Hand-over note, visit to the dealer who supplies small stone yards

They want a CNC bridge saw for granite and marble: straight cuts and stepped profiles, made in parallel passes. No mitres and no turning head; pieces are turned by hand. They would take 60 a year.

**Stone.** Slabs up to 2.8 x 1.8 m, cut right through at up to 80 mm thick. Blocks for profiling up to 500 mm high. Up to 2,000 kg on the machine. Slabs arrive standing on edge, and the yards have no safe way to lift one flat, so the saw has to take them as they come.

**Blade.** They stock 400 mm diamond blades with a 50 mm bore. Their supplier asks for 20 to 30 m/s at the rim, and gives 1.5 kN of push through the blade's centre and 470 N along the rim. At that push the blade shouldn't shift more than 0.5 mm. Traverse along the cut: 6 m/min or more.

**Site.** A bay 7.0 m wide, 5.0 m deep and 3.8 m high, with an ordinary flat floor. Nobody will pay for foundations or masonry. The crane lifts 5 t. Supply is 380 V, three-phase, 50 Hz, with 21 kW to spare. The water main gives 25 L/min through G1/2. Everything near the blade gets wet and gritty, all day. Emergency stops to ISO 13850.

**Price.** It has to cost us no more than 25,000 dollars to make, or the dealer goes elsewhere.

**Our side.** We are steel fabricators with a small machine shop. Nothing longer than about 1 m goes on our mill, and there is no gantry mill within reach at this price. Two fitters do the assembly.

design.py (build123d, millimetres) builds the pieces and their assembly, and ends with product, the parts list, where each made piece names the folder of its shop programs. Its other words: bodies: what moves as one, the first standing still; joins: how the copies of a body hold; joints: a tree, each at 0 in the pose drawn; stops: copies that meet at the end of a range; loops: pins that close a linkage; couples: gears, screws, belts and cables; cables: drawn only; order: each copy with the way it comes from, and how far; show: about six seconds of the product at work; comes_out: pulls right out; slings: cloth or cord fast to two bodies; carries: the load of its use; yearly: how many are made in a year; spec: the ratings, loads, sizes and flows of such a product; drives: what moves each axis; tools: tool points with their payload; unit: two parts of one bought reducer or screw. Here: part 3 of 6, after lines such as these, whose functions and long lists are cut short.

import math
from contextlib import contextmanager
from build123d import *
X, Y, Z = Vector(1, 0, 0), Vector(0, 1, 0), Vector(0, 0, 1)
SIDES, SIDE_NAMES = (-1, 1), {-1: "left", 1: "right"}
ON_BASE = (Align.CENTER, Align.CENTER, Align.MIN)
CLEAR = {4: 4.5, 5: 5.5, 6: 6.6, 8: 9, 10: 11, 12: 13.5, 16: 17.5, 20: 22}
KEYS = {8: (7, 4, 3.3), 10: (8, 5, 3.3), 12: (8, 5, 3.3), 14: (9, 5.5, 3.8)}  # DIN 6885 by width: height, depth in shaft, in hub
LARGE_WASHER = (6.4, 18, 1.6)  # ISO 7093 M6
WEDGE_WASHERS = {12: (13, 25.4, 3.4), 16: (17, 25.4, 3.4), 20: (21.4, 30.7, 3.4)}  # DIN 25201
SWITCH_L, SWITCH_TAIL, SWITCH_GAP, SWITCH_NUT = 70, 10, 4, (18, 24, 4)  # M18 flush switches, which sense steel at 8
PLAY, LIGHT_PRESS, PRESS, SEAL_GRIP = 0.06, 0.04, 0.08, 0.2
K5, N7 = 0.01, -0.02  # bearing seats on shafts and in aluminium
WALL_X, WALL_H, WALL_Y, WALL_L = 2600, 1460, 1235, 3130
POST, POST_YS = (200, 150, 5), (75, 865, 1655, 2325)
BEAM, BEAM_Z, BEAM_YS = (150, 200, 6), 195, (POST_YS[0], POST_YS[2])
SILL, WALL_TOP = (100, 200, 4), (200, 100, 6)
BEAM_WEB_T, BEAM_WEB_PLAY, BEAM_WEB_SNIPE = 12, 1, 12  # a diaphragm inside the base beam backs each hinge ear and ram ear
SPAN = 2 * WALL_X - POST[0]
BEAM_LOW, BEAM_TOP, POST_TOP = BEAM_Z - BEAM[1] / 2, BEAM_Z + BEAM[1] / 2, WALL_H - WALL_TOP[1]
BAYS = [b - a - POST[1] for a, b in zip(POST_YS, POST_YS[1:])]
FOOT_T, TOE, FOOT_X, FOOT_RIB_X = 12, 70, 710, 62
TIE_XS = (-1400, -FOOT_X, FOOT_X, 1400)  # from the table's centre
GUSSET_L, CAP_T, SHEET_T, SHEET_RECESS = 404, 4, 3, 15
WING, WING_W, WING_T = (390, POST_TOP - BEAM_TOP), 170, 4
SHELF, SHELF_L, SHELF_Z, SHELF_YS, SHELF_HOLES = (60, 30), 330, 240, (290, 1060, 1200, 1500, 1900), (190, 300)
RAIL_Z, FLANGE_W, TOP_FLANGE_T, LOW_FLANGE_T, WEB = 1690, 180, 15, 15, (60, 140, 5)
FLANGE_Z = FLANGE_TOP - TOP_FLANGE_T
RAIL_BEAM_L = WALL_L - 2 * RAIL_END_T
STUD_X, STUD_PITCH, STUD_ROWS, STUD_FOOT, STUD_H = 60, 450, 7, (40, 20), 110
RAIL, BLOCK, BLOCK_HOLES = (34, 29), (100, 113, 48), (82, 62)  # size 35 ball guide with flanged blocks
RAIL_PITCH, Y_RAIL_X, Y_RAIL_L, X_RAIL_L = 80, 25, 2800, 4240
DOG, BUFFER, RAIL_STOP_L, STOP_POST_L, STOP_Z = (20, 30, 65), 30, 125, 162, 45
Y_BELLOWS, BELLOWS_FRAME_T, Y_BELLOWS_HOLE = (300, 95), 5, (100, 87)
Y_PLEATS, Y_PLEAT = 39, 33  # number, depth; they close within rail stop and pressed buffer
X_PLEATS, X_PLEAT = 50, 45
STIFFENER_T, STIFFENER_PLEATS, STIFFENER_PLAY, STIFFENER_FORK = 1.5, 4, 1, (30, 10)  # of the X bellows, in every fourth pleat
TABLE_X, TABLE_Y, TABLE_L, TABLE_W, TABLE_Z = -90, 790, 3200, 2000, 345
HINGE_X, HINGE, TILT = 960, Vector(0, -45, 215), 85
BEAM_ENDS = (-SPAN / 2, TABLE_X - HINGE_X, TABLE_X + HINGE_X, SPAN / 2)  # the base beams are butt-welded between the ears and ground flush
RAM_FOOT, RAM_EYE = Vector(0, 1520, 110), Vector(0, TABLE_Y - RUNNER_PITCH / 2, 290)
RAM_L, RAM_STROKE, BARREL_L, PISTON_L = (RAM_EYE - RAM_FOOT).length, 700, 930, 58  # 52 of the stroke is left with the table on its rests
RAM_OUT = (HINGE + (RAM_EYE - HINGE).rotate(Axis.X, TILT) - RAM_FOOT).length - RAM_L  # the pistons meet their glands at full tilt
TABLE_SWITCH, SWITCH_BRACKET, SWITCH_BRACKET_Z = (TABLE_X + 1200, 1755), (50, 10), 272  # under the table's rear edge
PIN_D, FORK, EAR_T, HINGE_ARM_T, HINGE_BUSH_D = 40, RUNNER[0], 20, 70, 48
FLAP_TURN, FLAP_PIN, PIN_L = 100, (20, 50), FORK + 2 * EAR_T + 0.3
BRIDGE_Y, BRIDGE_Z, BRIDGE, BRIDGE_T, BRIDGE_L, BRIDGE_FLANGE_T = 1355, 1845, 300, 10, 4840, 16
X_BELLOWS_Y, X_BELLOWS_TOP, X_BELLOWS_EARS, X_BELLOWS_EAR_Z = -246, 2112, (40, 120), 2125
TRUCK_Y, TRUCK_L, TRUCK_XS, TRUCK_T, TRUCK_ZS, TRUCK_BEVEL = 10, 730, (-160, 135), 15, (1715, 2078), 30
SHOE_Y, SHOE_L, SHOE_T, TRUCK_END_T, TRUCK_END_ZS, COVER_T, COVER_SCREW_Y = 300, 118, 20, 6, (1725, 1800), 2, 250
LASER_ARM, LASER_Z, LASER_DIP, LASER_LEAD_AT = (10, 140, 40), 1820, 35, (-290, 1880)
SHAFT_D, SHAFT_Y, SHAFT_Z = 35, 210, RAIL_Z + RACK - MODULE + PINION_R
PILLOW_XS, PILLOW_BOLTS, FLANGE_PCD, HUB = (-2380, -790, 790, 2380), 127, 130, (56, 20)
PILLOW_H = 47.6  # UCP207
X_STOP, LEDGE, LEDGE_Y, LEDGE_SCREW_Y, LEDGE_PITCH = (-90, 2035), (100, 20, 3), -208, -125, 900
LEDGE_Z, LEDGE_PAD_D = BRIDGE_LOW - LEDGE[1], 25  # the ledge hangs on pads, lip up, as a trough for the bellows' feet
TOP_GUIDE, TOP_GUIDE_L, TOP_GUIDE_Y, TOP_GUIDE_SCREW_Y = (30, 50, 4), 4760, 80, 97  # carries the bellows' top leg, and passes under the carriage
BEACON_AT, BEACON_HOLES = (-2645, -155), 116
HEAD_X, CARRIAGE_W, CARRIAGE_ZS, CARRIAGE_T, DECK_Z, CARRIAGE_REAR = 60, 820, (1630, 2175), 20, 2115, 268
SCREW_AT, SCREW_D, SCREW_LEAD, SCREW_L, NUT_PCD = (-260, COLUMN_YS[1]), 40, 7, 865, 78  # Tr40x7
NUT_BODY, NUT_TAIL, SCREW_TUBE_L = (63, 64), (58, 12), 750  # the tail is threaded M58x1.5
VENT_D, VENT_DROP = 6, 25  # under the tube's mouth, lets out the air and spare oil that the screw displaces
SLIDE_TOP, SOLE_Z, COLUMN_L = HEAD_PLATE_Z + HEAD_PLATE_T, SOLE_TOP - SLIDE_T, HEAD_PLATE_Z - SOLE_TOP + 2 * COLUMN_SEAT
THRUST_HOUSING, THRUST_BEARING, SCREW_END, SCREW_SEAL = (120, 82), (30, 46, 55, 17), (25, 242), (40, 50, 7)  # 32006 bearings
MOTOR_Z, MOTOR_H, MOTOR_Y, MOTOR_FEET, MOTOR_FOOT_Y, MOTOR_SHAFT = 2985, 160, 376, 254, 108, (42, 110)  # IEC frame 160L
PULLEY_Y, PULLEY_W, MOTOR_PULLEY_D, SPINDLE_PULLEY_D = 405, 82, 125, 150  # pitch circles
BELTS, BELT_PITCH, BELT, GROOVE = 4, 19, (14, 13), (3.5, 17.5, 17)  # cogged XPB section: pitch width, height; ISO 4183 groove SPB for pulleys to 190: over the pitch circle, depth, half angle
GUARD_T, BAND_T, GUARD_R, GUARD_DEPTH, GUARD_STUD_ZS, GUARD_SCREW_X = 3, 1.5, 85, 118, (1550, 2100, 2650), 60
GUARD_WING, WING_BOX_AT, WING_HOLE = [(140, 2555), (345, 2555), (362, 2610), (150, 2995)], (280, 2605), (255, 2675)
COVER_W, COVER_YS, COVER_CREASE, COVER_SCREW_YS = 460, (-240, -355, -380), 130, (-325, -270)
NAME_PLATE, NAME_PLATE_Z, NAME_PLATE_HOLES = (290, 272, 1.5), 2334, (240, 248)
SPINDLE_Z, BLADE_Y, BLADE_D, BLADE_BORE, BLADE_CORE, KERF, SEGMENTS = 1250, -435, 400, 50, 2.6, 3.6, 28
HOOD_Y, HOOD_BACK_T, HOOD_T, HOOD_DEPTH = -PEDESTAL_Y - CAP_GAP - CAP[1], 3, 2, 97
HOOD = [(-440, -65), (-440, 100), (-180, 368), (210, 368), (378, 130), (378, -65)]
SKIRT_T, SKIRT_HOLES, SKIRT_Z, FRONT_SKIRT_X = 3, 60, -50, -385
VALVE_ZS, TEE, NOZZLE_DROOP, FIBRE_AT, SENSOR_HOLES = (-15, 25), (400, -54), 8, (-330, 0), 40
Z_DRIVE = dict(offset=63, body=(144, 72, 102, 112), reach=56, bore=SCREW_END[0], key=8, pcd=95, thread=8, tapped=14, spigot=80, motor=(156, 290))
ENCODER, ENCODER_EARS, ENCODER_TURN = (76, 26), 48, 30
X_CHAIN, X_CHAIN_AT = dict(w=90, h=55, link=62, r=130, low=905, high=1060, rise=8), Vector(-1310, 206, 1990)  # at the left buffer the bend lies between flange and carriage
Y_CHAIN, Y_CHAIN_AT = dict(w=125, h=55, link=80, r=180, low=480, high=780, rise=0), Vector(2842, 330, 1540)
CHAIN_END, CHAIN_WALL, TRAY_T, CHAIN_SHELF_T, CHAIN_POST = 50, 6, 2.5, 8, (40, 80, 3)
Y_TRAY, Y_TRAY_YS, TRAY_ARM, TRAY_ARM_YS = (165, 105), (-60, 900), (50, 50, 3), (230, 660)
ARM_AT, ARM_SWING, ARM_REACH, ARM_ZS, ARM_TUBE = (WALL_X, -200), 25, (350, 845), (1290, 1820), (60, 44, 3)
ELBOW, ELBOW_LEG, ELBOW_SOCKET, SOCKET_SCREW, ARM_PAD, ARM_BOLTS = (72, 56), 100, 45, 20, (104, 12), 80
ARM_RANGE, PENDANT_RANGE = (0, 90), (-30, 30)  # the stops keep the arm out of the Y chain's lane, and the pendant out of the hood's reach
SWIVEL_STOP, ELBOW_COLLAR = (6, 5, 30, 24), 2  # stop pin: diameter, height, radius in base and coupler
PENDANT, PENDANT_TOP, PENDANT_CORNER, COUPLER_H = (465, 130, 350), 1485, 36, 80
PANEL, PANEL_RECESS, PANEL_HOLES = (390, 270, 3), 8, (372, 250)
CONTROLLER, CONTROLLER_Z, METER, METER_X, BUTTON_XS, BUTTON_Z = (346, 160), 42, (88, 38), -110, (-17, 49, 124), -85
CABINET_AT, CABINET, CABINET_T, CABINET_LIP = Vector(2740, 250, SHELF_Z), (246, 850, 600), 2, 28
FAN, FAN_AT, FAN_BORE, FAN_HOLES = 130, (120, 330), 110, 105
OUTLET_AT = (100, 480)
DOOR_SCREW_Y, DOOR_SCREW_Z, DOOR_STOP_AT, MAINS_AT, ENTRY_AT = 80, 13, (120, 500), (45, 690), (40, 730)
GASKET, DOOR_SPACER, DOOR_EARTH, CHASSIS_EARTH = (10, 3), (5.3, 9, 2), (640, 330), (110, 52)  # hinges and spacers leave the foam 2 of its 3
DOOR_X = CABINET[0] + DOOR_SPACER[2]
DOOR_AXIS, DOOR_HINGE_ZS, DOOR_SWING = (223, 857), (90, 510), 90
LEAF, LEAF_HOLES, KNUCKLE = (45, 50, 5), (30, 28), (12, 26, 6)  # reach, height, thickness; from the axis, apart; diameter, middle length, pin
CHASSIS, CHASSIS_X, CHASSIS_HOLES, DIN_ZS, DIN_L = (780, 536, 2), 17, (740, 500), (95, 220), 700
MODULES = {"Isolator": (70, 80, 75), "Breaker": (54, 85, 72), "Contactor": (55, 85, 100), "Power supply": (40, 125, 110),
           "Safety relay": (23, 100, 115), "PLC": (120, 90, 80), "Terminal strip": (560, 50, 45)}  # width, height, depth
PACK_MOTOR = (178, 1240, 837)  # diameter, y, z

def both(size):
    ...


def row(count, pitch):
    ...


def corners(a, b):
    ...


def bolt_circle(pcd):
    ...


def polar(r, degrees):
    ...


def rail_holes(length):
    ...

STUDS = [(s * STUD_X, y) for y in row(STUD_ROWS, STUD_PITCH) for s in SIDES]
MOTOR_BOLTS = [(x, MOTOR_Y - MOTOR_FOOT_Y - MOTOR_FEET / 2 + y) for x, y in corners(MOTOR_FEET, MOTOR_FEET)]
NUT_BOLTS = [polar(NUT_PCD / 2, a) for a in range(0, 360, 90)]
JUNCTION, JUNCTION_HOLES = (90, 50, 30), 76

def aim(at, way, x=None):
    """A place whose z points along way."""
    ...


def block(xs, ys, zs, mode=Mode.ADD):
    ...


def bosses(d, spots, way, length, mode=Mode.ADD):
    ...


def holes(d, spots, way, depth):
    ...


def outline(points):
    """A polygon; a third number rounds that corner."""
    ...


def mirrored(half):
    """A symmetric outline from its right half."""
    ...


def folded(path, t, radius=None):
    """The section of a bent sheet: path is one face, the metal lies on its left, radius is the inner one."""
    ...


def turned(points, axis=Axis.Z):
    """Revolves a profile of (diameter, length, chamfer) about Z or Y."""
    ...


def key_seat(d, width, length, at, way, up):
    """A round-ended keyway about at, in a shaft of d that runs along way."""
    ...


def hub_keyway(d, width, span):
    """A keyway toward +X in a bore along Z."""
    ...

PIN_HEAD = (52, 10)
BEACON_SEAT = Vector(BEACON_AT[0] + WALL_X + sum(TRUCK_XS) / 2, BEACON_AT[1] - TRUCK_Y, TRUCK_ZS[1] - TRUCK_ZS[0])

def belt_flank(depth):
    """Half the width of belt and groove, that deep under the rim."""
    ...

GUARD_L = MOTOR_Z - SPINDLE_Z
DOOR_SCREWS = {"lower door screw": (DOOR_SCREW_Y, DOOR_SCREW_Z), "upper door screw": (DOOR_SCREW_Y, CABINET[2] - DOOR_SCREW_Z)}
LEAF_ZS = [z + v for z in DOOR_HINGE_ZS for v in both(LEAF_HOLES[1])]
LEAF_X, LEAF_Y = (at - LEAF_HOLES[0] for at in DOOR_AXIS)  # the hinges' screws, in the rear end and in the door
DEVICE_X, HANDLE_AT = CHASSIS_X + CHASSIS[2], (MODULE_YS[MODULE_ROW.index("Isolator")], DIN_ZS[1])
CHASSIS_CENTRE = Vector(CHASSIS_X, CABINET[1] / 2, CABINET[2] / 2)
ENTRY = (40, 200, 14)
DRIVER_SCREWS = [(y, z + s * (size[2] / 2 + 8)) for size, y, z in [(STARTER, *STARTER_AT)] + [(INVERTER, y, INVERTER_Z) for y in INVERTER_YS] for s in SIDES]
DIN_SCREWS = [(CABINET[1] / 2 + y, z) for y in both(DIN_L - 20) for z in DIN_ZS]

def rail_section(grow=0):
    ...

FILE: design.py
def make_guide_block():
    w, length, h = BLOCK
    with BuildPart() as part:
        block(both(70), both(length), (7.5, h - 3))
        block(both(w), both(80), (h - 18, h))
        extrude(Plane.XZ * rail_section(0.05), length, both=True, mode=Mode.SUBTRACT)
        holes(10, [(x, y, h) for x, y in corners(*BLOCK_HOLES)], -Z, 18)
    return part.part


def make_buffer():
    with BuildPart() as part:
        turned([(0, -15), (8, -15), (8, 0), (BUFFER, 0), (BUFFER, BUFFER, 2), (0, BUFFER)])
    return part.part


def make_switch():
    """The sensing face lies at z = 0, the lead at the top."""
    with BuildPart() as part:
        turned([(0, 0), (18, 0, 0.5), (18, SWITCH_L), (15, SWITCH_L), (15, SWITCH_L + SWITCH_TAIL, 2), (0, SWITCH_L + SWITCH_TAIL)])
    return part.part


def pleated(rim, length, pleats, inward):
    """Folds along X. rim gives the section's corners, set in by a depth; inward is its depth at the valleys."""
    def section(x, depth):
        return Wire.make_polygon([(x, *p) for p in rim(depth) + rim(depth + 1.5)[::-1]])
    ends = (BELLOWS_FRAME_T, length - BELLOWS_FRAME_T)
    stations = [ends[0] + (ends[1] - ends[0]) * k / (2 * pleats) for k in range(2 * pleats + 1)]
    add(Solid.make_loft([section(x, 1 if k % 2 else inward - 2.5) for k, x in enumerate(stations)], ruled=True))
    for x in (0, ends[1]):
        extrude(Plane.YZ.offset(x) * outline(rim(0) + rim(inward)[::-1]), BELLOWS_FRAME_T)


Y_BELLOWS_LS = [RAIL_BEAM_L / 2 - TRUCK_L / 2 - s * (BRIDGE_Y + TRUCK_Y - WALL_Y) for s in SIDES]
X_BELLOWS_LS = [(BRIDGE_L - CARRIAGE_W) / 2 - s * HEAD_X for s in SIDES]


def make_rail_bellows(length):
    """A stiffener in each pleat stands on the two ledges."""
    w, h, low = Y_BELLOWS[0] / 2, Y_BELLOWS[1], FLANGE_Z - RAIL_Z + 0.5
    with BuildPart() as part:
        pleated(lambda d: [(d - w, low), (d - w, h - d), (w - d, h - d), (w - d, low)], length, Y_PLEATS, Y_PLEAT)
        holes(CLEAR[5], [(x, s * Y_BELLOWS_HOLE[0], Y_BELLOWS_HOLE[1]) for s in SIDES for x in (0, length - BELLOWS_FRAME_T)], X, BELLOWS_FRAME_T)
    return part.part


def make_bridge_bellows(length):
    """Each stiffener stands behind the ledge's lip with a foot, and rides the top guide with a fork."""
    top, ear = X_BELLOWS_TOP - BRIDGE_Z, X_BELLOWS_EAR_Z - BRIDGE_Z
    pitch, (w, prong), play = (length - 2 * BELLOWS_FRAME_T) / X_PLEATS, STIFFENER_FORK, STIFFENER_PLAY
    toe, heel, sole, instep = LEDGE_Y + LEDGE[2] + play, -BRIDGE / 2 - play, LEDGE_Z + LEDGE[2] - BRIDGE_Z, 10 - BRIDGE / 2
    web, crest, slot, valley = TOP_GUIDE_Y + TOP_GUIDE[2] / 2, BRIDGE / 2 + TOP_GUIDE[1], TOP_GUIDE[2] / 2 + play, top - X_PLEAT + 3
    foot = outline([(toe, sole), (heel, sole), (heel, instep), (toe, instep)])
    fork = outline([(web + u, v) for u, v in mirrored([(slot, crest), (slot, crest - prong), (w / 2, crest - prong), (w / 2, valley)])])
    with BuildPart() as part:
        pleated(lambda d: [(X_BELLOWS_Y + d, 1 - BRIDGE / 2), (X_BELLOWS_Y + d, top - d), (BRIDGE / 2 + 5, top - d)], length, X_PLEATS, X_PLEAT)
        for x in (0, length - BELLOWS_FRAME_T):
            block((x, x + BELLOWS_FRAME_T), (X_BELLOWS_EARS[0] - 12, X_BELLOWS_EARS[1] + 12), (top - 1, ear + 8))
            holes(CLEAR[5], [(x, y, ear) for y in X_BELLOWS_EARS], X, BELLOWS_FRAME_T)
        stations = [Plane.YZ.offset(BELLOWS_FRAME_T + k * pitch) for k in range(STIFFENER_PLEATS // 2, X_PLEATS, STIFFENER_PLEATS)]
        extrude([(station * tab).face() for station in stations for tab in (foot, fork)], STIFFENER_T / 2, both=True)
    return part.part


def chain_point(chain, s):
    """Place (x, z) and heading of a drag chain, s from its fixed end; the bend starts at the origin and opens to +X."""
    sweep = 180 - chain["rise"]
    turn = min(max(math.degrees((s - chain["low"]) / chain["r"]), 0), sweep)
    x, z = polar(chain["r"], -90 - turn)
    u, v = polar(s - chain["low"] - math.radians(turn) * chain["r"], 180 - turn)
    return x + u, z + v + chain["r"], 180 - turn


def chain_length(chain):
    return chain["low"] + math.radians(180 - chain["rise"]) * chain["r"] + chain["high"]


def chain_screws(chain):
    """The heads of the screws in the fixed and in the moving end."""
    ends = [chain_point(chain, s) for s in (0, chain_length(chain))]
    return [(x + CHAIN_END / 2, y, z - chain["h"] / 2 + CHAIN_WALL) for x, z, heading in ends for y in both(chain["w"] / 2)]


def make_drag_chain(chain):
    w, h, length = chain["w"], chain["h"], chain_length(chain)
    count = round(length / chain["link"])
    joints = [chain_point(chain, length * k / count) for k in range(count + 1)]
    links = [chain_point(chain, length * (k + 0.5) / count) for k in range(count)]

    def edge(side):
        return [(x + u, z + v) for k in range(2 * count + 1) for x, z, heading in [chain_point(chain, length * k / 2 / count)]
                for u, v in [polar(side * (h / 2 - (0 if k % 2 else 3)), heading + 90)]]
    with BuildPart() as part:
        with BuildSketch(Plane.XZ, mode=Mode.PRIVATE) as band:
            Polygon(*edge(1), *edge(-1)[::-1], align=None)
            with Locations(*[(x + CHAIN_END / 2 - 3, z) for x, z, heading in (joints[0], joints[-1])]):
                Rectangle(CHAIN_END + 6, h)
            with Locations(*[(x, z) for x, z, heading in joints[1:-1]]):
                RegularPolygon(9, 8, mode=Mode.SUBTRACT)
        for y in (-w / 2, w / 2 - CHAIN_WALL):
            extrude(Pos(0, y, 0) * band.sketch, CHAIN_WALL, dir=Y)
        with BuildSketch(Plane.XZ):
            with Locations(*[Pos(x, z) * Rot(Z=heading) * Pos(0, s * (h / 2 - 5)) for x, z, heading in links for s in SIDES]):
                Rectangle(chain["link"] / 3, 4)
            with Locations(*[(x, z - CHAIN_WALL / 2) for x, y, z in chain_screws(chain)[::2]]):
                Rectangle(CHAIN_END, CHAIN_WALL)
        extrude(amount=w / 2 - CHAIN_WALL, both=True)
        holes(CLEAR[5], chain_screws(chain), -Z, CHAIN_WALL)
    return part.part


def make_worm_case(drive):
    """The output runs along Z from the mounting face, the worm along X."""
    (length, behind, ahead, t), z, side = drive["body"], drive["reach"], math.copysign(1, drive["offset"])
    with BuildPart() as part:
        block(both(length), (-side * behind, side * ahead), (z - t / 2 + 5, z + t / 2 - 5))
        fillet(part.edges().filter_by(Axis.Z), 16)
        bosses(drive["pcd"] + 22, [(0, 0, 0)], Z, z + t / 2)
        bosses(drive["spigot"] - PLAY, [(0, 0, 0)], -Z, 4)
        bosses(0.75 * t, [(-length / 2, drive["offset"], z)], X, length + 14)
        bosses(t + 20, [(length / 2 + 14, drive["offset"], z)], X, 12)
        holes(drive["bore"] + 15.1, [(0, 0, -4)], Z, z + t)
        holes(1.6 * abs(drive["offset"]) + 0.4, [(0, 0, z - 15.1)], Z, 30.2)
        holes(drive["thread"], bolt_circle(drive["pcd"]), Z, drive["tapped"])
        holes(4, [(s * ENCODER_EARS, 0, z + t / 2) for s in SIDES], -Z, 10)
    return part.part


def make_worm_output(drive):
    with BuildPart() as part:
        t = drive["body"][3]
        bosses(drive["bore"] + 15, [(0, 0, drive["reach"] - t / 2)], Z, t + 1)
        bosses(1.6 * abs(drive["offset"]), [(0, 0, drive["reach"] - 15)], Z, 30)  # the worm wheel
        holes(drive["bore"], [(0, 0, 0)], Z, drive["reach"] + t)
        hub_keyway(drive["bore"], drive["key"], (0, drive["reach"] + t))
    return part.part


def finned(d, start, length, fins):
    """A motor's ribbed frame along Z."""
    with BuildSketch(Plane.XY.offset(start)) as sketch:
        Circle(0.43 * d)
        with PolarLocations(0.44 * d, fins, start_angle=180 / fins):
            Rectangle(0.1 * d, 0.02 * d)
    extrude(sketch.sketch, length)


def make_axis_motor(drive):
    """Along Z from its flange, terminal box toward +X."""
    d, length = drive["motor"]
    with BuildPart() as part:
        turned([(0, 0), (drive["body"][3] + 20, 0), (drive["body"][3] + 20, 12), (0.7 * d, 12), (0.7 * d, 30), (0, 30)])
        finned(d, 30, 0.6 * length, 16)
        turned([(0, 0.68 * length), (d, 0.68 * length), (d, length, 14), (0, length)])
        block((0.3 * d, d / 2 + 40), both(95), (50, 150))
    return part.part


def make_encoder_case(bore):
    d, h = ENCODER
    with BuildPart() as part:
        Cylinder(d / 2, h, align=ON_BASE)
        block(both(2 * ENCODER_EARS + 12), both(14), (0, 2))
        Hole(bore / 2 + 6.05)
        holes(bore + 18, [(0, 0, 0)], Z, 2)
        holes(CLEAR[4], [(s * ENCODER_EARS, 0) for s in SIDES], Z, 2)
    return part.part


def make_locking_ring(bore, start, length, wall=6):
    """The turning ring of an insert bearing or encoder, with the thread of its set screw near the top."""
    with BuildPart() as part:
        bosses(bore + 2 * wall, [(0, 0, start)], Z, length)
        Hole(bore / 2)
        holes(6, [(0, 0, start + length - 6)], -X, bore)
    return part.part


def make_pillow_block():
    """UCP207; the shaft runs along Z, the foot lies toward -Y."""
    with BuildPart() as part:
        Cylinder(45, 30)
        block(both(PILLOW_BOLTS + 40), (-PILLOW_H, 20 - PILLOW_H), both(46))
        block(both(80), (-PILLOW_H, 0), both(30))
        Hole(SHAFT_D / 2 + 6.05)
        holes(CLEAR[12], [(x, -PILLOW_H, 0) for x in both(PILLOW_BOLTS)], Y, 20)
    return part.part


def make_flange_bearing():
    """UCF207; its centre lies at z = 0."""
    with BuildPart() as part:
        block(both(117), both(117), (-16, 0))
        fillet(part.edges().filter_by(Axis.Z), 12)
        Cylinder(45, 30)
        Hole(SHAFT_D / 2 + 6.05)
        holes(14, bolt_circle(FLANGE_PCD), -Z, 16)
    return part.part


def make_bearing_cover():
    """Pushed on to the flange bearing's boss, and placed like it."""
    with BuildPart() as part:
        turned([(90, 34, 3), (90, 3), (94, 3), (94, 36, 4), (0, 36), (0, 34)])
    return part.part


def make_lead_screw():
    """z = 0 is the shoulder under the bearings; the thread begins below the seal's land."""
    with BuildPart() as part:
        journal, (d, top) = THRUST_BEARING[0] + K5, SCREW_END
        turned([(0, -SCREW_L), (SCREW_D, -SCREW_L, 3), (SCREW_D, 0), (journal, 0), (journal, 50, 1), (d, 50), (d, top, 1), (0, top)])
        key_seat(d, 8, 80, (0, 0, THRUST_HOUSING[1] + Z_DRIVE["reach"]), Z, Y)
    return part.part


def make_lead_nut():
    (d, length), (thread, tail) = NUT_BODY, NUT_TAIL
    with BuildPart() as part:
        turned([(SCREW_D + 0.2, -length - tail), (thread, -length - tail, 1), (thread, -length), (d, -length), (d, 0), (95, 0), (95, 16), (SCREW_D + 0.2, 16)])
        holes(CLEAR[8], NUT_BOLTS, Z, 16)
    return part.part


def make_screw_tube():
    """Screwed to the nut's tail and placed like it; it keeps the spray off the screw, and catches the nut's oil for it to dip in."""
    d, top = NUT_BODY[0], -NUT_BODY[1]
    with BuildPart() as part:
        end = top - SCREW_TUBE_L
        turned([(0, end), (d, end, 1), (d, top), (NUT_TAIL[0], top), (NUT_TAIL[0], end + 3), (0, end + 3)])
        holes(VENT_D, [(0, 0, top - VENT_DROP)], -Y, d)
    return part.part


MOTOR_L, COWL_D, GRILLE_D = 690, 335, 262  # the cowl covers brake and fan


def make_main_motor():
    """Along Z: the shaft's shoulder lies at z = 0, clear of the end shield; the feet toward +Y."""
    with BuildPart() as part:
        turned([(0, -3), (130, -3), (290, -35), (290, -60), (0, -60)])
        finned(2 * MOTOR_H, -400, 340, 28)
        turned([(0, -400), (COWL_D, -400), (COWL_D, 55 - MOTOR_L), (COWL_D - 16, 22 - MOTOR_L), (GRILLE_D + 20, -MOTOR_L), (GRILLE_D, -MOTOR_L), (GRILLE_D, 14 - MOTOR_L), (0, 14 - MOTOR_L)])
        for s in SIDES:
            block((s * 85, s * 158), (MOTOR_H - 20, MOTOR_H), (-390, -80))
            block((s * 85, s * 108), (70, MOTOR_H), (-390, -80))
        block((-212, -120), both(150), (-300, -150))
        holes(MOTOR_SHAFT[0] + 8.1, [(0, 0, 0)], -Z, 380)
        holes(14.5, [(x, MOTOR_H, y - MOTOR_Y) for x, y in MOTOR_BOLTS], -Y, 20)
    return part.part


def make_motor_grille():
    with BuildPart() as part:
        with BuildSketch():
            Circle(GRILLE_D / 2)
            with GridLocations(21, 0, 12, 1):
                Rectangle(10, GRILLE_D, mode=Mode.SUBTRACT)
            Circle(32)
            add(Circle(GRILLE_D / 2, mode=Mode.PRIVATE) - Circle(GRILLE_D / 2 - 8, mode=Mode.PRIVATE))
        extrude(amount=12)
        holes(36, [(0, 0, 0)], Z, 4)
    return part.part


def make_motor_shaft():
    d, length = MOTOR_SHAFT
    with BuildPart() as part:
        turned([(0, -378), (d + 8, -378), (d + 8, 0), (d, 0), (d, length, 1), (0, length)])
        block((0, d / 2 + 3), both(12), (10, length - 10))
        holes(16, [(0, 0, length)], -Z, 36)
    return part.part

def make_v_belt():
    """Round the spindle's pulley at the origin and the motor's above it, in the plane XZ."""
    low, high = SPINDLE_PULLEY_D / 2 + GROOVE[0], MOTOR_PULLEY_D / 2 + GROOVE[0]
    lean = math.degrees(math.asin((low - high) / GUARD_L))

    (u, v), (p, q), deep = polar(low, lean), polar(high, lean), BELT[1]
    with BuildPart() as part:
        with BuildLine(Plane.XZ):
            Line((u, v), (p, GUARD_L + q))
            ThreePointArc((p, GUARD_L + q), (0, GUARD_L + high), (-p, GUARD_L + q))
            Line((-p, GUARD_L + q), (-u, v))
            ThreePointArc((-u, v), (0, -low), (u, v))
        with BuildSketch(Plane((u, 0, v), x_dir=Y, z_dir=(p - u, 0, GUARD_L + q - v))):
            Polygon(*mirrored([(belt_flank(0), 0), (belt_flank(deep), deep)]), align=None)
        sweep()
    return part.part


def make_blade():
    with BuildPart() as part:
        rim = BLADE_D - 24
        turned([(BLADE_BORE, -BLADE_CORE / 2), (rim, -BLADE_CORE / 2), (rim, -KERF / 2), (BLADE_D, -KERF / 2), (BLADE_D, KERF / 2), (rim, KERF / 2), (rim, BLADE_CORE / 2), (BLADE_BORE, BLADE_CORE / 2)])
        with PolarLocations(BLADE_D / 2, SEGMENTS):
            Box(50, 4, 2 * KERF, mode=Mode.SUBTRACT)
    return part.part


def ram_eye(y):
    bosses(70, [(1 - FORK / 2, y, 0)], X, FORK - 2)


RAM_BORE_YS = (88, 88 + PISTON_L + RAM_STROKE)


def make_ram_barrel():
    """Bore 80, along Y from its foot, with the load-holding valve on it."""
    bottom, gland = RAM_BORE_YS
    with BuildPart() as part:
        turned([(0, 25), (50, 25), (60, 62), (95, 72), (95, BARREL_L, 3), (50.1, BARREL_L), (50.1, gland), (80, gland), (80, bottom), (0, bottom)], Axis.Y)
        ram_eye(0)
        block(both(50), (110, 190), (-85, -42))
        holes(PIN_D, [(-FORK / 2, 0, 0)], X, FORK)
    return part.part


def make_ram_rod():
    with BuildPart() as part:
        front = RAM_BORE_YS[1] - RAM_OUT
        turned([(0, front - PISTON_L), (79.9, front - PISTON_L), (79.9, front), (50, front), (50, RAM_L - 22), (0, RAM_L - 22)], Axis.Y)
        ram_eye(RAM_L)
        holes(PIN_D, [(-FORK / 2, RAM_L, 0)], X, FORK)
    return part.part


PACK_FEET = [(x, y - SHELF_YS[2]) for x in SHELF_HOLES for y in SHELF_YS[2:4]]


def make_power_pack():
    """Tank, pump and valve block, with the motor across its top; the origin lies on the wall's centre line."""
    d, y, z = PACK_MOTOR[0], PACK_MOTOR[1] - SHELF_YS[2], PACK_MOTOR[2] - SHELF_Z
    with BuildPart() as part:
        block((150, 380), (-20, 320), (0, 6))
        block((150, 380), (20, 280), (6, z - 130))
        block((130, 250), (y - 70, y + 70), (z - 130, z + 60))
        with BuildPart(mode=Mode.PRIVATE) as motor:
            finned(d, 0, 220, 20)
            turned([(0, 220), (d, 220), (d, 320), (0, 320)])
            fillet(motor.edges().group_by(Axis.Z)[-1], 30)
        with Locations(aim((250, y, z), X)):
            add(motor.part)
        holes(CLEAR[8], PACK_FEET, Z, 6)
    return part.part


def make_water_valve():
    with BuildPart() as part:
        block((SHELF_HOLES[0] - 12, SHELF_HOLES[1] + 12), both(40), (0, 6))
        block((215, 275), both(66), (6, 46))  # G1/2 ports at both ends
        bosses(36, [(245, 0, 46)], Z, 55)
        holes(CLEAR[8], [(x, 0) for x in SHELF_HOLES], Z, 6)
    return part.part


def make_hood_valve():
    """Ball valve and tee on a clip; the origin lies in the tee."""
    wall = HOOD[-1][0] - TEE[0]
    with BuildPart() as part:
        bosses(24, [(0, 0, 0)], Z, 135)
        bosses(26, [(0, -25, 0)], Y, 50)
        bosses(34, [(0, 0, 72)], Z, 40)
        block((15, 34), both(26), (80, 104))
        block((wall, wall + 4), both(SKIRT_HOLES + 16), (VALVE_ZS[0] - TEE[1] - 8, VALVE_ZS[1] - TEE[1] + 8))
        block((wall, 0), both(16), (35, 65))
        holes(CLEAR[5], [(wall, y, z - TEE[1]) for y, z in zip(both(SKIRT_HOLES), VALVE_ZS)], X, 4)
        holes(16, [(0, -25, 0)], Y, 50)
        holes(14, [(0, 0, 0)], Z, 135)
    return part.part


NOZZLE = [(0, 0), (0, 22), (14, 44), (40, 52), (120, 54), (200, 52), (232, 44), (262, 26)]


def make_nozzle():
    """A jointed hose in the plane XY, screwed in along -Y."""
    with BuildPart() as part:
        with BuildLine(mode=Mode.PRIVATE):
            path = Spline(*NOZZLE, tangents=((0, 1), (0.8, -0.6)))
        bosses(16, [(0, -10, 0)], Y, 14)
        count = 15
        for k in range(count):
            start, end = path @ (k / count), path @ ((k + 1) / count)
            with Locations(aim(start, end - start)):
                Cone(14, 5 if k == count - 1 else 9, (end - start).length + 3, align=ON_BASE)
    return part.part


FIBRE_H = 30


def make_fibre_sensor():
    with BuildPart() as part:
        block(both(24), both(52), (0, 4))
        block(both(24), both(28), (4, FIBRE_H))
        holes(CLEAR[4], [(0, y) for y in both(SENSOR_HOLES)], Z, 4)
    return part.part


LASER_BALL_Z, LASER_BARREL = 34, (24, -20, 70)  # diameter, from the ball backward and forward


def make_line_laser():
    """On a ball joint, whose ring clamps it once the line is set to the kerf."""
    d, rear, front = LASER_BARREL
    way = Z.rotate(Axis.Y, -LASER_DIP)
    with BuildPart() as part:
        block(both(24), both(52), (0, 4))
        turned([(0, 4), (26, 4), (26, 14, 2), (14, 14), (14, LASER_BALL_Z), (0, LASER_BALL_Z)])
        bosses(d, [Z * LASER_BALL_Z + way * rear], way, front - rear)
        holes(CLEAR[4], [(0, y) for y in both(SENSOR_HOLES)], Z, 4)
    return part.part


def make_junction_box():
    length, w, h = JUNCTION
    with BuildPart() as part:
        block(both(length), both(w), (0, 4))
        block(both(length - 28), both(w), (4, h))
        holes(CLEAR[5], [(x, 0) for x in both(JUNCTION_HOLES)], Z, 4)
    return part.part


def make_beacon():
    with BuildPart() as part:
        turned([(0, 0), (130, 0), (130, 6), (100, 6), (100, 40), (96, 40), (92, 108, 14), (0, 108)])
        holes(CLEAR[4], [(x, 0) for x in both(BEACON_HOLES)], Z, 6)
    return part.part


def make_oil_pump():
    with BuildPart() as part:
        turned([(0, 0), (130, 0), (130, 85), (112, 112), (60, 125), (0, 125)])
        block(both(40), both(176), (0, 6))
        holes(CLEAR[6], [(0, s * 78) for s in SIDES], Z, 6)
    return part.part


def make_knob():
    with BuildPart() as part:
        turned([(0, 0), (8, 0), (8, 14), (18, 14), (22, 26), (38, 30), (38, 46, 5), (0, 46)])
    return part.part


def elbow_socket(at, way):
    """A collar takes the arm's tube, which a set screw on the -Y side holds."""
    across = way.cross(Y)
    with Locations(aim(at, -way, across)):
        Box(ELBOW[0] + 2 * ELBOW_COLLAR, ELBOW[1] + 2 * ELBOW_COLLAR, ELBOW_SOCKET, align=ON_BASE)
        Box(ARM_TUBE[0] + 0.2, ARM_TUBE[1] + 0.2, ELBOW_SOCKET, align=ON_BASE, mode=Mode.SUBTRACT)
    holes(6, [Vector(at) - way * SOCKET_SCREW], -Y, ELBOW[1])


def elbow_body(up):
    half, bore = ELBOW[0] / 2, ARM_TUBE[0] / 2 - 6
    for r, w, mode in ((half, ELBOW[1], Mode.ADD), (bore, ARM_TUBE[1] - 12, Mode.SUBTRACT)):
        rim = [(ELBOW_LEG, -r), (ELBOW_LEG, r), (r, r), (r, up), (-r, up), (-r, 0.4 * r), (0.4 * r, -r)]
        extrude(Plane.XZ * outline(rim), w / 2, both=True, mode=mode)
    elbow_socket((ELBOW_LEG, 0, 0), X)


def make_arm_elbow():
    with BuildPart() as part:
        elbow_body(ELBOW_LEG)
        elbow_socket((0, 0, ELBOW_LEG), Z)
    return part.part


ARM_FLANGE_Z = POST_TOP - ARM_PAD[1] - ARM_ZS[0]


def stop_track(centre, r, start, sweep):
    """The arc in which a swivel's stop pin runs, as deep to each side of centre as the pin is high."""
    with BuildSketch(Plane(centre)) as sketch:
        SlotArc(Edge.make_circle(r, start_angle=start, end_angle=start + sweep), SWIVEL_STOP[0] + 0.1)
    extrude(sketch.sketch, SWIVEL_STOP[1] + 0.5, both=True, mode=Mode.SUBTRACT)


def make_arm_base():
    """The fixed flange of the base joint."""
    with BuildPart() as part:
        block(both(ARM_PAD[0] - 4), both(ARM_PAD[0] - 4), (ARM_FLANGE_Z - 10, ARM_FLANGE_Z))
        holes(CLEAR[8], [(x, y, ARM_FLANGE_Z) for x, y in corners(ARM_BOLTS, ARM_BOLTS)], -Z, 10)
        stop_track((0, 0, ARM_FLANGE_Z - 10), SWIVEL_STOP[2], ARM_RANGE[0], ARM_RANGE[1] - ARM_RANGE[0])
    return part.part


def make_arm_swivel():
    with BuildPart() as part:
        elbow_body(ARM_FLANGE_Z - 10)
        holes(30, [(0, 0, 0)], -Z, ELBOW[0])
        bosses(SWIVEL_STOP[0], [(SWIVEL_STOP[2], 0, ARM_FLANGE_Z - 10)], Z, SWIVEL_STOP[1])
    return part.part


def make_arm_coupler():
    with BuildPart() as part:
        Box(*ELBOW, COUPLER_H, align=ON_BASE)
        chamfer(part.edges().filter_by(Axis.Z), 5)
        Hole(16)
        elbow_socket((0, 0, COUPLER_H), Z)
        bosses(SWIVEL_STOP[0], [(SWIVEL_STOP[3], 0, 0)], -Z, SWIVEL_STOP[1])
    return part.part


def make_pendant_frame():
    """Its origin lies in the middle of its front."""
    w, depth, h = PENDANT
    with BuildPart() as part:
        block(both(w), (0, depth), both(h))
        chamfer(part.edges().filter_by(Axis.Y, reverse=True), 8)
        with BuildSketch(Plane.XZ):
            Rectangle(w - 40, h - 40)
            Rectangle(w - 48, h - 48, mode=Mode.SUBTRACT)
        extrude(amount=-2, mode=Mode.SUBTRACT)
        with Locations(*[(x, depth / 2, z) for x, z in corners(w, h)]):
            Box(2 * PENDANT_CORNER, depth, 2 * PENDANT_CORNER, mode=Mode.SUBTRACT)
        block(both(PANEL[0] + 1), (0, PANEL_RECESS), both(PANEL[1] + 1), Mode.SUBTRACT)
        with BuildSketch(Plane.XZ) as room:
            Rectangle(PANEL[0] - 16, PANEL[1] - 10)
            chamfer(room.vertices(), 16)
        extrude(amount=4 - depth, mode=Mode.SUBTRACT)
        holes(4, [(x, PANEL_RECESS, z) for x, z in corners(*PANEL_HOLES)], Y, 12)
        holes(32, [(0, depth / 2, h / 2)], -Z, 50)
        stop_track((0, depth / 2, h / 2), SWIVEL_STOP[3], 180 + ARM_SWING - PENDANT_RANGE[1], PENDANT_RANGE[1] - PENDANT_RANGE[0])
    return part.part


def make_pendant_corner():
    with BuildPart() as part:
        c = PENDANT_CORNER
        extrude(Plane.XZ * outline([(0, 0), (c, 0), (c, c - 18), (c - 18, c), (0, c)]), PENDANT[1] / 2 + 1, both=True)
    return part.part


def make_pendant_handle():
    with BuildPart() as part:
        extrude(Plane.XZ * outline([(0, -124), (46, -124, 10), (46, 124, 10), (0, 124), (0, 100), (28, 100, 4), (28, -100, 4), (0, -100)]), 9, both=True)
    return part.part


DISPLAY, DISPLAY_AT = (180, 78), (-62, 12)


def make_controller():
    """z = 0 lies on the panel, the front toward +Z."""
    w, h = CONTROLLER
    with BuildPart() as part:
        block(both(w), both(h), (0, 10))
        fillet(part.edges().filter_by(Axis.Z), 6)
        block(both(w - 36), both(h - 20), (-55, 0))
        with Locations((*DISPLAY_AT, 10)):
            Box(*DISPLAY, 6, mode=Mode.SUBTRACT)
        holes(4, corners(w - 16, h - 16), Z, 8)
    return part.part


def make_keypad(columns, rows, pitch):
    with BuildPart() as part:
        Box(columns * pitch - 4, 3, 0.5, align=ON_BASE)
        with GridLocations(pitch, 0, columns, 1):
            Box(3, rows * 18 - 6, 0.5, align=ON_BASE)
        with GridLocations(pitch, 18, columns, rows):
            Box(pitch - 6, 12, 2, align=ON_BASE)
    return part.part


def make_ammeter():
    w, h = METER
    with BuildPart() as part:
        block(both(w), both(h), (0, 10))
        block(both(w - 12), both(h - 12), (8.5, 10), Mode.SUBTRACT)
        block(both(w - 30), both(h - 10), (-45, 0))
        holes(4, [(x, 0) for x in both(w - 12)], Z, 8)
    return part.part


def make_button(head, height):
    """A 22 mm panel button; z = 0 lies on the panel."""
    with BuildPart() as part:
        turned([(0, -45), (20, -45), (20, -14), (22, -14), (22, 0), (30, 0), (30, 8), (head, 10), (head, height, 4), (0, height)])
    return part.part


def make_selector():
    with BuildPart() as part:
        add(make_button(28, 16))
        block(both(7), both(26), (12, 28))
    return part.part


def make_isolator_handle():
    """z = 0 lies on the door; the shaft reaches the isolator."""
    reach = DOOR_X + CABINET_T - DEVICE_X - MODULES["Isolator"][2]
    with BuildPart() as part:
        turned([(0, -reach), (6, -reach), (6, -14), (22, -14), (22, 0), (64, 0), (64, 8, 3), (0, 8)])
        block(both(50), both(12), (8, 24))
    return part.part


def make_fixed_leaf():
    """Of a corner hinge about Z; it lies on the cabinet's rear end, and its spur stops the open door."""
    (reach, h, t), (d, middle, pin), wall = LEAF, KNUCKLE, CABINET[1] - DOOR_AXIS[1]
    with BuildPart() as part:
        Cylinder(d / 2, h)
        block((-reach, 0), (wall, wall + t), both(h))
        block((-t / 2 - t, -t / 2), (0, d + 2), both(h))
        Cylinder(d / 2 + 0.5, middle + 0.4, mode=Mode.SUBTRACT)
        Cylinder(pin / 2, h)
        holes(CLEAR[5], [(-LEAF_HOLES[0], wall, z) for z in both(LEAF_HOLES[1])], Y, t)
    return part.part


def make_door_leaf():
    """Reaches round the door's lip on to its face."""
    (reach, h, t), (d, middle, pin), face = LEAF, KNUCKLE, DOOR_X + CABINET_T - DOOR_AXIS[0]
    with BuildPart() as part:
        Cylinder(d / 2, middle)
        block((0, face), both(t), both(middle))
        block((face, face + t), (-reach, t / 2), both(h))
        Hole(pin / 2 + 0.05)
        holes(CLEAR[5], [(face, -LEAF_HOLES[0], z) for z in both(LEAF_HOLES[1])], X, t)
    return part.part


def make_door_gasket():
    """Runs inside the door's screws; x = 0 lies on the door."""
    w, t = GASKET
    length, h = CABINET[1] + 1, CABINET[2] - 2 * (CABINET_LIP - w)
    with BuildPart() as part:
        block((-t, 0), both(length), both(h))
        block((-t, 0), both(length - 2 * w), both(h - 2 * w), Mode.SUBTRACT)
    return part.part


def make_gland(d, bore):
    with BuildPart() as part:
        turned([(bore, -14), (d, -14), (d, 0), (d + 14, 0), (d + 14, 28, 4), (bore, 28)])
    return part.part


def make_air_filter(depth):
    """depth: how far it reaches into the cabinet."""
    with BuildPart() as part:
        block(both(FAN), both(FAN), (0, 12))
        with GridLocations(0, 12, 1, 8):
            with Locations((0, 0, 12)):
                Box(92, 6, 8, mode=Mode.SUBTRACT)
        with Locations(*[Pos(Z=8) * Rot(Z=45 * s) for s in SIDES]):
            Box(FAN, 6, 6, align=ON_BASE)
        bosses(36, [(0, 0, 8)], Z, 6)
        bosses(FAN_BORE - 2, [(0, 0, 0)], -Z, depth)
        holes(CLEAR[4], corners(FAN_HOLES, FAN_HOLES), Z, 12)
    return part.part


# Through the cabinet's roof, from front to rear: name and diameter
ENTRIES = {"signals": 10, "Y motor": 12, "X motor": 11, "Z motor": 12, "main motor": 18, "pump": 11, "valves": 8, "table switch": 4}
ENTRY_YS = dict(zip(ENTRIES, row(len(ENTRIES), 20)))


def make_entry_frame():
    with BuildPart() as part:
        Box(*ENTRY, align=ON_BASE)
        holes(CLEAR[5], [(0, y) for y in both(ENTRY[1] - 16)], Z, ENTRY[2])
        for name, d in ENTRIES.items():
            holes(d + 0.4, [(0, ENTRY_YS[name])], Z, ENTRY[2])
    return part.part


def make_driver(size):
    """An inverter or soft starter, its back at x = 0."""
    depth, w, h = size
    with BuildPart() as part:
        block((0, depth), both(w), both(h))
        with GridLocations(0, 12, 1, int(w // 12) - 1):
            with Locations((25, 0, 0)):
                Box(36, 6, h, mode=Mode.SUBTRACT)
        block((depth, depth + 6), both(0.6 * w), (0, 0.4 * h))
        block((0, 4), both(w), both(h + 32))
        holes(CLEAR[4], [(0, 0, z) for z in both(h + 16)], X, 4)
    return part.part


def make_din_rail():
    """EN 60715, 35 x 7.5."""
    with BuildPart() as part:
        extrude(Plane.XZ * folded([(7.5, -17.5), (7.5, -12.5), (1, -12.5), (1, 12.5), (7.5, 12.5), (7.5, 17.5)], 1, radius=0.5), DIN_L / 2, both=True)
        holes(CLEAR[4], [(0, y, 0) for y in both(DIN_L - 20)], X, 1)
    return part.part


def make_module(name):
    """Snaps on the rail, whose foot lies at x = 0."""
    w, h, depth = MODULES[name]
    with BuildPart() as part:
        block((7.5, 0.7 * depth), both(w), both(h))
        block((7.5, depth), both(w), both(0.55 * h))
        for s in SIDES:
            extrude(Plane.XZ * outline([(7.5, s * 17.5), (6.5, s * 17.5), (6.5, s * 16.9), (3.5, s * 17.7), (3.5, s * 19), (7.5, s * 19)]), w / 2, both=True)
    return part.part


# Self-clinching nuts by sheet: thread, places on the face that they bear on, and the way that this face looks
CLINCHED = {
    "Wall tray": [(5, [(x, y, 0) for x, y, z in chain_screws(Y_CHAIN)[:2]], -Z)],
    "Bridge tray": [(5, [(x, y, 0) for x, y, z in chain_screws(X_CHAIN)[:2]], -Z)],
    "Left cover": [(4, [BEACON_SEAT + X * x for x in both(BEACON_HOLES)], -Z)],
    "Slide cover": [(4, [(x, COVER_YS[2] + COVER_T, NAME_PLATE_Z - SOLE_Z + z) for x, z in corners(*NAME_PLATE_HOLES)], Y)],
    "Guard plate": [(5, [(WING_BOX_AT[0] + x, GUARD_T, WING_BOX_AT[1] - SPINDLE_Z) for x in both(JUNCTION_HOLES)], Y)],
    "Hood back": [(4, [(FIBRE_AT[0], -HOOD_BACK_T, FIBRE_AT[1] + v) for v in both(SENSOR_HOLES)], -Y)],
    "Hood rim": [(5, [(HOOD[0][0] + HOOD_T, y, SKIRT_Z) for y in both(SKIRT_HOLES)], X), (5, [(HOOD[-1][0] - HOOD_T, y, z) for y, z in zip(both(SKIRT_HOLES), VALVE_ZS)], -X)],
    "Hood front": [(5, [(FRONT_SKIRT_X + x, 0, SKIRT_Z) for x in both(SKIRT_HOLES)], Y)],
    "Cabinet shell": [(5, [(CABINET[0] - CABINET_T, y, z) for y, z in DOOR_SCREWS.values()], -X), (5, [(ENTRY_AT[0], ENTRY_AT[1] + y, CABINET[2] - CABINET_T) for y in both(ENTRY[1] - 16)], -Z)],
    "Cabinet front": [(4, [(FAN_AT[0] + x, FAN_AT[1] + y, 0) for x, y in corners(FAN_HOLES, FAN_HOLES)], -Z)],
    "Cabinet rear": [(4, [(OUTLET_AT[0] + x, OUTLET_AT[1] + y, CABINET_T) for x, y in corners(FAN_HOLES, FAN_HOLES)], Z), (5, [(LEAF_X, z, CABINET_T) for z in LEAF_ZS], Z)],
    "Cabinet door": [(5, [(0, LEAF_Y - CABINET[1] / 2, z - CABINET[2] / 2) for z in LEAF_ZS], -X)],
    "Chassis plate": [(4, [Vector(CHASSIS_X, y, z) - CHASSIS_CENTRE for y, z in DRIVER_SCREWS + DIN_SCREWS], -X)],
}


# ---------------------------------------------------------------- where each copy goes, in the order of assembly

PLACES, BODIES, JOINS, ORDER = {}, {"frame": []}, [], []
LINKS, STEPS = [("frame", Pos())], [ORDER]
BRIDGE_AT, HEAD_AT = Pos(0, BRIDGE_Y), Pos(HEAD_X, BRIDGE_Y)


@contextmanager
def link(body=None, datum=Pos()):
    """What follows belongs to that body, and is placed from that datum."""
    LINKS.append((body or LINKS[-1][0], LINKS[-1][1] * datum))
    yield
    LINKS.pop()


def copies(name, places, body=None):
    known, places = PLACES.setdefault(name, []), places if isinstance(places, list) else [places]
    names = [f"{name}-{len(known) + k + 1}" for k in range(len(places))]
    known += [LINKS[-1][1] * place for place in places]
    BODIES.setdefault(body or LINKS[-1][0], []).extend(names)
    return names


def seen(v):
    """A direction of the current datum, in the product's frame."""
    return [round(c, 4) for c in (LINKS[-1][1] * Pos(v)).position - LINKS[-1][1].position]


def step(names, way=Z, travel=300):
    """way is where the copies come from, or a list of moves from their place outward."""
    moves = {"path": [seen(v) for v in way]} if isinstance(way, list) else {"from": seen(way), "travel": travel}
    STEPS[-1].append({"put": names, **(moves if any("put" in done for done in STEPS[-1]) else {})})
    return names


@contextmanager
def aside(name, way=Z, travel=600):
    """Built on the bench, then brought in as one."""
    STEPS.append([])
    yield
    steps = STEPS.pop()
    STEPS[-1].append({"group": name, "steps": steps})
    step(["@" + name], way, travel)


def join(kind, these, those):
    JOINS.extend([a, b, kind] for a in these for b in those)


def put(name, places, way=Z, travel=300, body=None, **joins):
    names = step(copies(name, places, body), way, travel)
    for kind, others in joins.items():
        join(kind, names, others)
    return names


def screw(kind, d, length, spots, way, then=(), body=None):
    """then: further moves, where the screws lie in a recess."""
    return put(f"{kind} M{d}x{length}", [aim(spot, way) for spot in spots], [way * (length + 2), *then] if then else way, length + 2, body)


def locked(kind, d, length, spots, way, then=()):
    """A screw on a wedge-lock washer."""
    put(f"Wedge washer M{d}", [aim(spot, way) for spot in spots], [way * 20, *then] if then else way, 20)
    screw(kind, d, length, [Vector(spot) + way * WEDGE_WASHERS[d][2] for spot in spots], way, then)


def washered(length, spots, way):
    """An M6 button screw on a large washer."""
    put("Large washer M6", [aim(spot, way) for spot in spots], way, 20)
    screw("Button screw", 6, length, [Vector(spot) + way * LARGE_WASHER[2] for spot in spots], way)


def put_sheet(name, at, way=Z, travel=300, **joins):
    """A sheet gets its self-clinching nuts on the bench."""
    with aside(f"{name.lower()} with nuts", way, travel), link(datum=at):
        sheet = put(name, Pos(), **joins)
        for d, spots, out in CLINCHED[name]:
            put(f"Clinch nut M{d}", [aim(spot, out) for spot in spots], out, 10, press=sheet)
    return sheet


def bed(name, places, on):
    names = copies(name, places)
    STEPS[-1].append({"put": names, "in_place": "poured"})
    join("glue", names, on)


def limit_switch(face, way, seat, side):
    """Screwed in from way until its gap is right, then locked by a nut on that side of the plate."""
    put("Limit switch", aim(face, way), way, SWITCH_L + 5)
    put("Switch nut", aim(seat, side), side, 50)


def guide(axis, length, block_ys, body, screw_length):
    """A rail along Y with its blocks, which are pushed along for the screws that they cover."""
    with aside(f"{axis} guide {len(PLACES.get(axis + ' rail', [])) + 1}", Z, 300):
        put(f"{axis} rail", Pos())
        blocks = [put(f"{axis} block", Pos(0, y), Y * e, length / 2, body)[0] for e, y in zip(SIDES, block_ys)]
    for covered in (False, True):
        screw("Cap screw", 8, screw_length, [(0, y, RAIL[1] - 12) for y in rail_holes(length) if covered == any(abs(y - at) < RAIL_PITCH for at in block_ys)], Z)
    STEPS[-1][-1]["aside"] = {name: seen(Y * 2 * RAIL_PITCH) for name in blocks}


def set_screw(at, bore):
    """In the ring placed at `at`, from its -X side on to the shaft."""
    with link(datum=at):
        screw("Set screw", 6, 8, [(-bore / 2 - 8, 0, 0)], -X)


def key(width, length, d, at, way, up):
    put(f"Key {width}x{length}", aim(Vector(at) + up * (d / 2 - KEYS[width][1]), up, way), up, 12)


def bearing(name, at, way, travel, shaft_body, **seats):
    """Both rings in one step; on: what the inner ring is pressed on, into: what the outer ring is pressed into."""
    inner, outer = copies(name + " inner", at, shaft_body), copies(name + " outer", at)
    step(inner + outer, way, travel)
    join("press", inner, seats.get("on", []))
    join("press", outer, seats.get("into", []))
    return inner, outer


def gear_motor(axis, drive, at, box, shaft_body, output_at=None, travel=200):
    length = drive["body"][0]
    with link(datum=at):
        motor = copies(f"{axis} motor", aim((length / 2 + 26, drive["offset"], drive["reach"]), X, box))
        step(copies(f"{axis} reducer", Pos()) + motor + copies(f"{axis} reducer output", output_at or Pos(), shaft_body), Z, travel)


def encoder(axis, at, shaft_body, way, travel):
    step(copies(f"{axis} encoder", at) + copies(f"{axis} encoder hub", at, shaft_body), way, travel)
    with link(datum=at):
        screw("Cap screw", 4, 10, [(s * ENCODER_EARS, 0, 2) for s in SIDES], Z)


def junction_box(at):
    with link(datum=at):
        put("Junction box", Pos(), Z, 40)
        screw("Button screw", 5, 12, [(x, 0, 4) for x in both(JUNCTION_HOLES)], Z)


def buffer(at, way):
    put("Buffer", aim(at, way), way, 20)


def nipples(spots, way):
    put("Grease nipple", [aim(spot, way) for spot in spots], way, 10)


def pivot(at, side):
    """A headed pin along X, with washer, bolt and grease nipple."""
    way, half = X * side, FORK / 2 + EAR_T
    put("Pivot pin", aim(at + way * half, way), way, 2 * half + 5)
    put("Pin washer", aim(at + way * (half - PIN_L), -way), -way, 20)
    locked("Hex bolt", 12, 25, [at + way * (half - PIN_L - 6)], -way)
    nipples([at + way * (half + PIN_HEAD[1])], way)


def foot(x, y, turn):
    with link(datum=Pos(x, y) * Rot(Z=turn)):
        return put("Foot", Pos())


def foot_ribs(x, y, turn, weld):
    with link(datum=Pos(x, y) * Rot(Z=turn)):
        put("Foot rib", [Pos(s * FOOT_RIB_X, -POST[1] / 2, FOOT_T) for s in SIDES], -Y, 100, weld=weld)


def fit_base_beam(y):
    """Three lengths get their diaphragms through the open ends, hard against the floor and the ears' wall, and are then butt-welded."""
    lengths, home = [], Pos(0, -BEAM_WEB_PLAY / 2, -BEAM_WEB_PLAY / 2)
    for k, name in enumerate(("Left base beam", "Base beam", "Right base beam")):
        with aside(f"{name.lower()} at {y}", X, 100):
            lengths += put(name, Pos(BEAM_ENDS[k], y, BEAM_Z), weld=lengths[-1:])
            for s, end in zip(SIDES, BEAM_ENDS[k:]):
                if end in BEAM_ENDS[1:-1]:
                    put("Beam diaphragm", home * Pos(end - s * (FORK + EAR_T) / 2, y, BEAM_Z), X * s, 100, weld=lengths[-1:])
    return lengths

def fit_frame():
    """One MIG weldment, painted as a whole."""
    posts, sills, legs = {}, {}, {}
    for s in SIDES:
        for k, y in enumerate(POST_YS):
            plate = foot(s * WALL_X, y, 180 * bool(k))
            posts[s, k] = put("Post", Pos(s * WALL_X, y, FOOT_T), weld=plate)
            foot_ribs(s * WALL_X, y, 180 * bool(k), plate + posts[s, k])
        for k, y in enumerate(BEAM_YS):
            plate = foot(TABLE_X + s * FOOT_X, y, 180 * k)
            legs[s, k] = put("Leg", Pos(TABLE_X + s * FOOT_X, y, FOOT_T), weld=plate)
            foot_ribs(TABLE_X + s * FOOT_X, y, 180 * k, plate + legs[s, k])
    beams = []

    def beam(k, x):
        return [beams[k][sum(x > cut for cut in BEAM_ENDS[1:-1])]]
    for k, y in enumerate(BEAM_YS):
        with aside(f"cross beam at {y}", Z, 1400):
            beams.append(fit_base_beam(y))
        for s in SIDES:
            join("weld", beam(k, s * WALL_X), posts[s, 2 * k])
            join("weld", beam(k, TABLE_X + s * FOOT_X), legs[s, k])
    for x in (TABLE_X + x for x in TIE_XS):
        put("Base tie", Pos(x, BEAM_YS[0] + BEAM[0] / 2, BEAM_Z), weld=beam(0, x) + beam(1, x))
    for s in SIDES:
        sheets, inner = [], s * SPAN / 2
        for k, y in enumerate(POST_YS[:-1]):
            ends, start = posts[s, k] + posts[s, k + 1], y + POST[1] / 2
            sills[s, k] = put("Short sill" if k == 2 else "Long sill", Pos(inner + s * SILL[0] / 2, start, BEAM_Z), X * s, weld=ends)
            sheets += put("Narrow wall sheet" if k == 2 else "Wide wall sheet", Pos(inner + s * SHEET_RECESS, start + BAYS[k] / 2, BEAM_TOP), X * s, weld=ends + sills[s, k])
        for k, y in enumerate(BEAM_YS):
            put("Gusset", aim((inner, y, BEAM_TOP), -Y, Vector(1, 0, s)) * Pos(0, GUSSET_L / 4 + 1), Vector(-s, 0, 1), weld=beam(k, inner) + posts[s, 2 * k])
        with link(datum=Pos(s * WALL_X, WALL_Y, WALL_H)):
            top = put("Wall top", Pos(0, CAP_T - WALL_L / 2, -WALL_TOP[1] / 2), weld=sheets + [posts[s, k][0] for k in range(4)])
            for e in SIDES:
                put("Wall cap", Pos(0, e * (WALL_L - CAP_T) / 2, -WALL_TOP[1] / 2), Y * e, 50, weld=top)
            put("Levelling stud", [Pos(x, y) for x, y in STUDS], Z, 50, weld=top)
        heel, slope = Vector(s * WALL_X, POST_YS[-1] + POST[1] / 2, BEAM_TOP), Vector(0, *WING).normalized()
        cheeks = put("Wing cheek", [Pos(heel + X * x) for x in both(WING_W - WING_T)], Y, 500, weld=top + posts[s, 3])
        put("Wing back", aim(heel + slope * 14 + X.cross(slope) * WING_T / 2, slope, X), slope.cross(X), 100, weld=cheeks)
    for y in SHELF_YS:
        put("Shelf arm", Pos(WALL_X, y, SHELF_Z), X, weld=sills[1, sum(y > post for post in POST_YS[1:])])
    arms = put("Tray arm", [Pos(WALL_X + STUD_X, y, WALL_H + TRAY_ARM[1] / 2) for y in TRAY_ARM_YS], weld=top)
    put_sheet("Wall tray", Pos(Y_CHAIN_AT.X, Y_CHAIN_AT.Y, WALL_H + TRAY_ARM[1]) * Rot(Z=90), weld=arms)
    put("Arm pad", Pos(*ARM_AT, POST_TOP - ARM_PAD[1]) * Rot(Z=ARM_SWING), -Z, 100, weld=top)
    for s in SIDES:
        left, right = (TABLE_X + s * HINGE_X + x for x in both(FORK + EAR_T))
        for x in (left, right):
            put("Hinge ear", Pos(HINGE + X * x), -Y, weld=beam(0, x))
            put("Ram ear", Pos(RAM_FOOT + X * x), -Y, weld=beam(1, x))
        put("Table rest", Pos(TABLE_X + s * HINGE_X, BEAM_YS[1] - 20, BEAM_TOP), weld=beam(1, left) + beam(1, right))
    put("Switch bracket", Pos(*TABLE_SWITCH, SWITCH_BRACKET_Z), Y, 100, weld=beam(1, TABLE_SWITCH[0]))
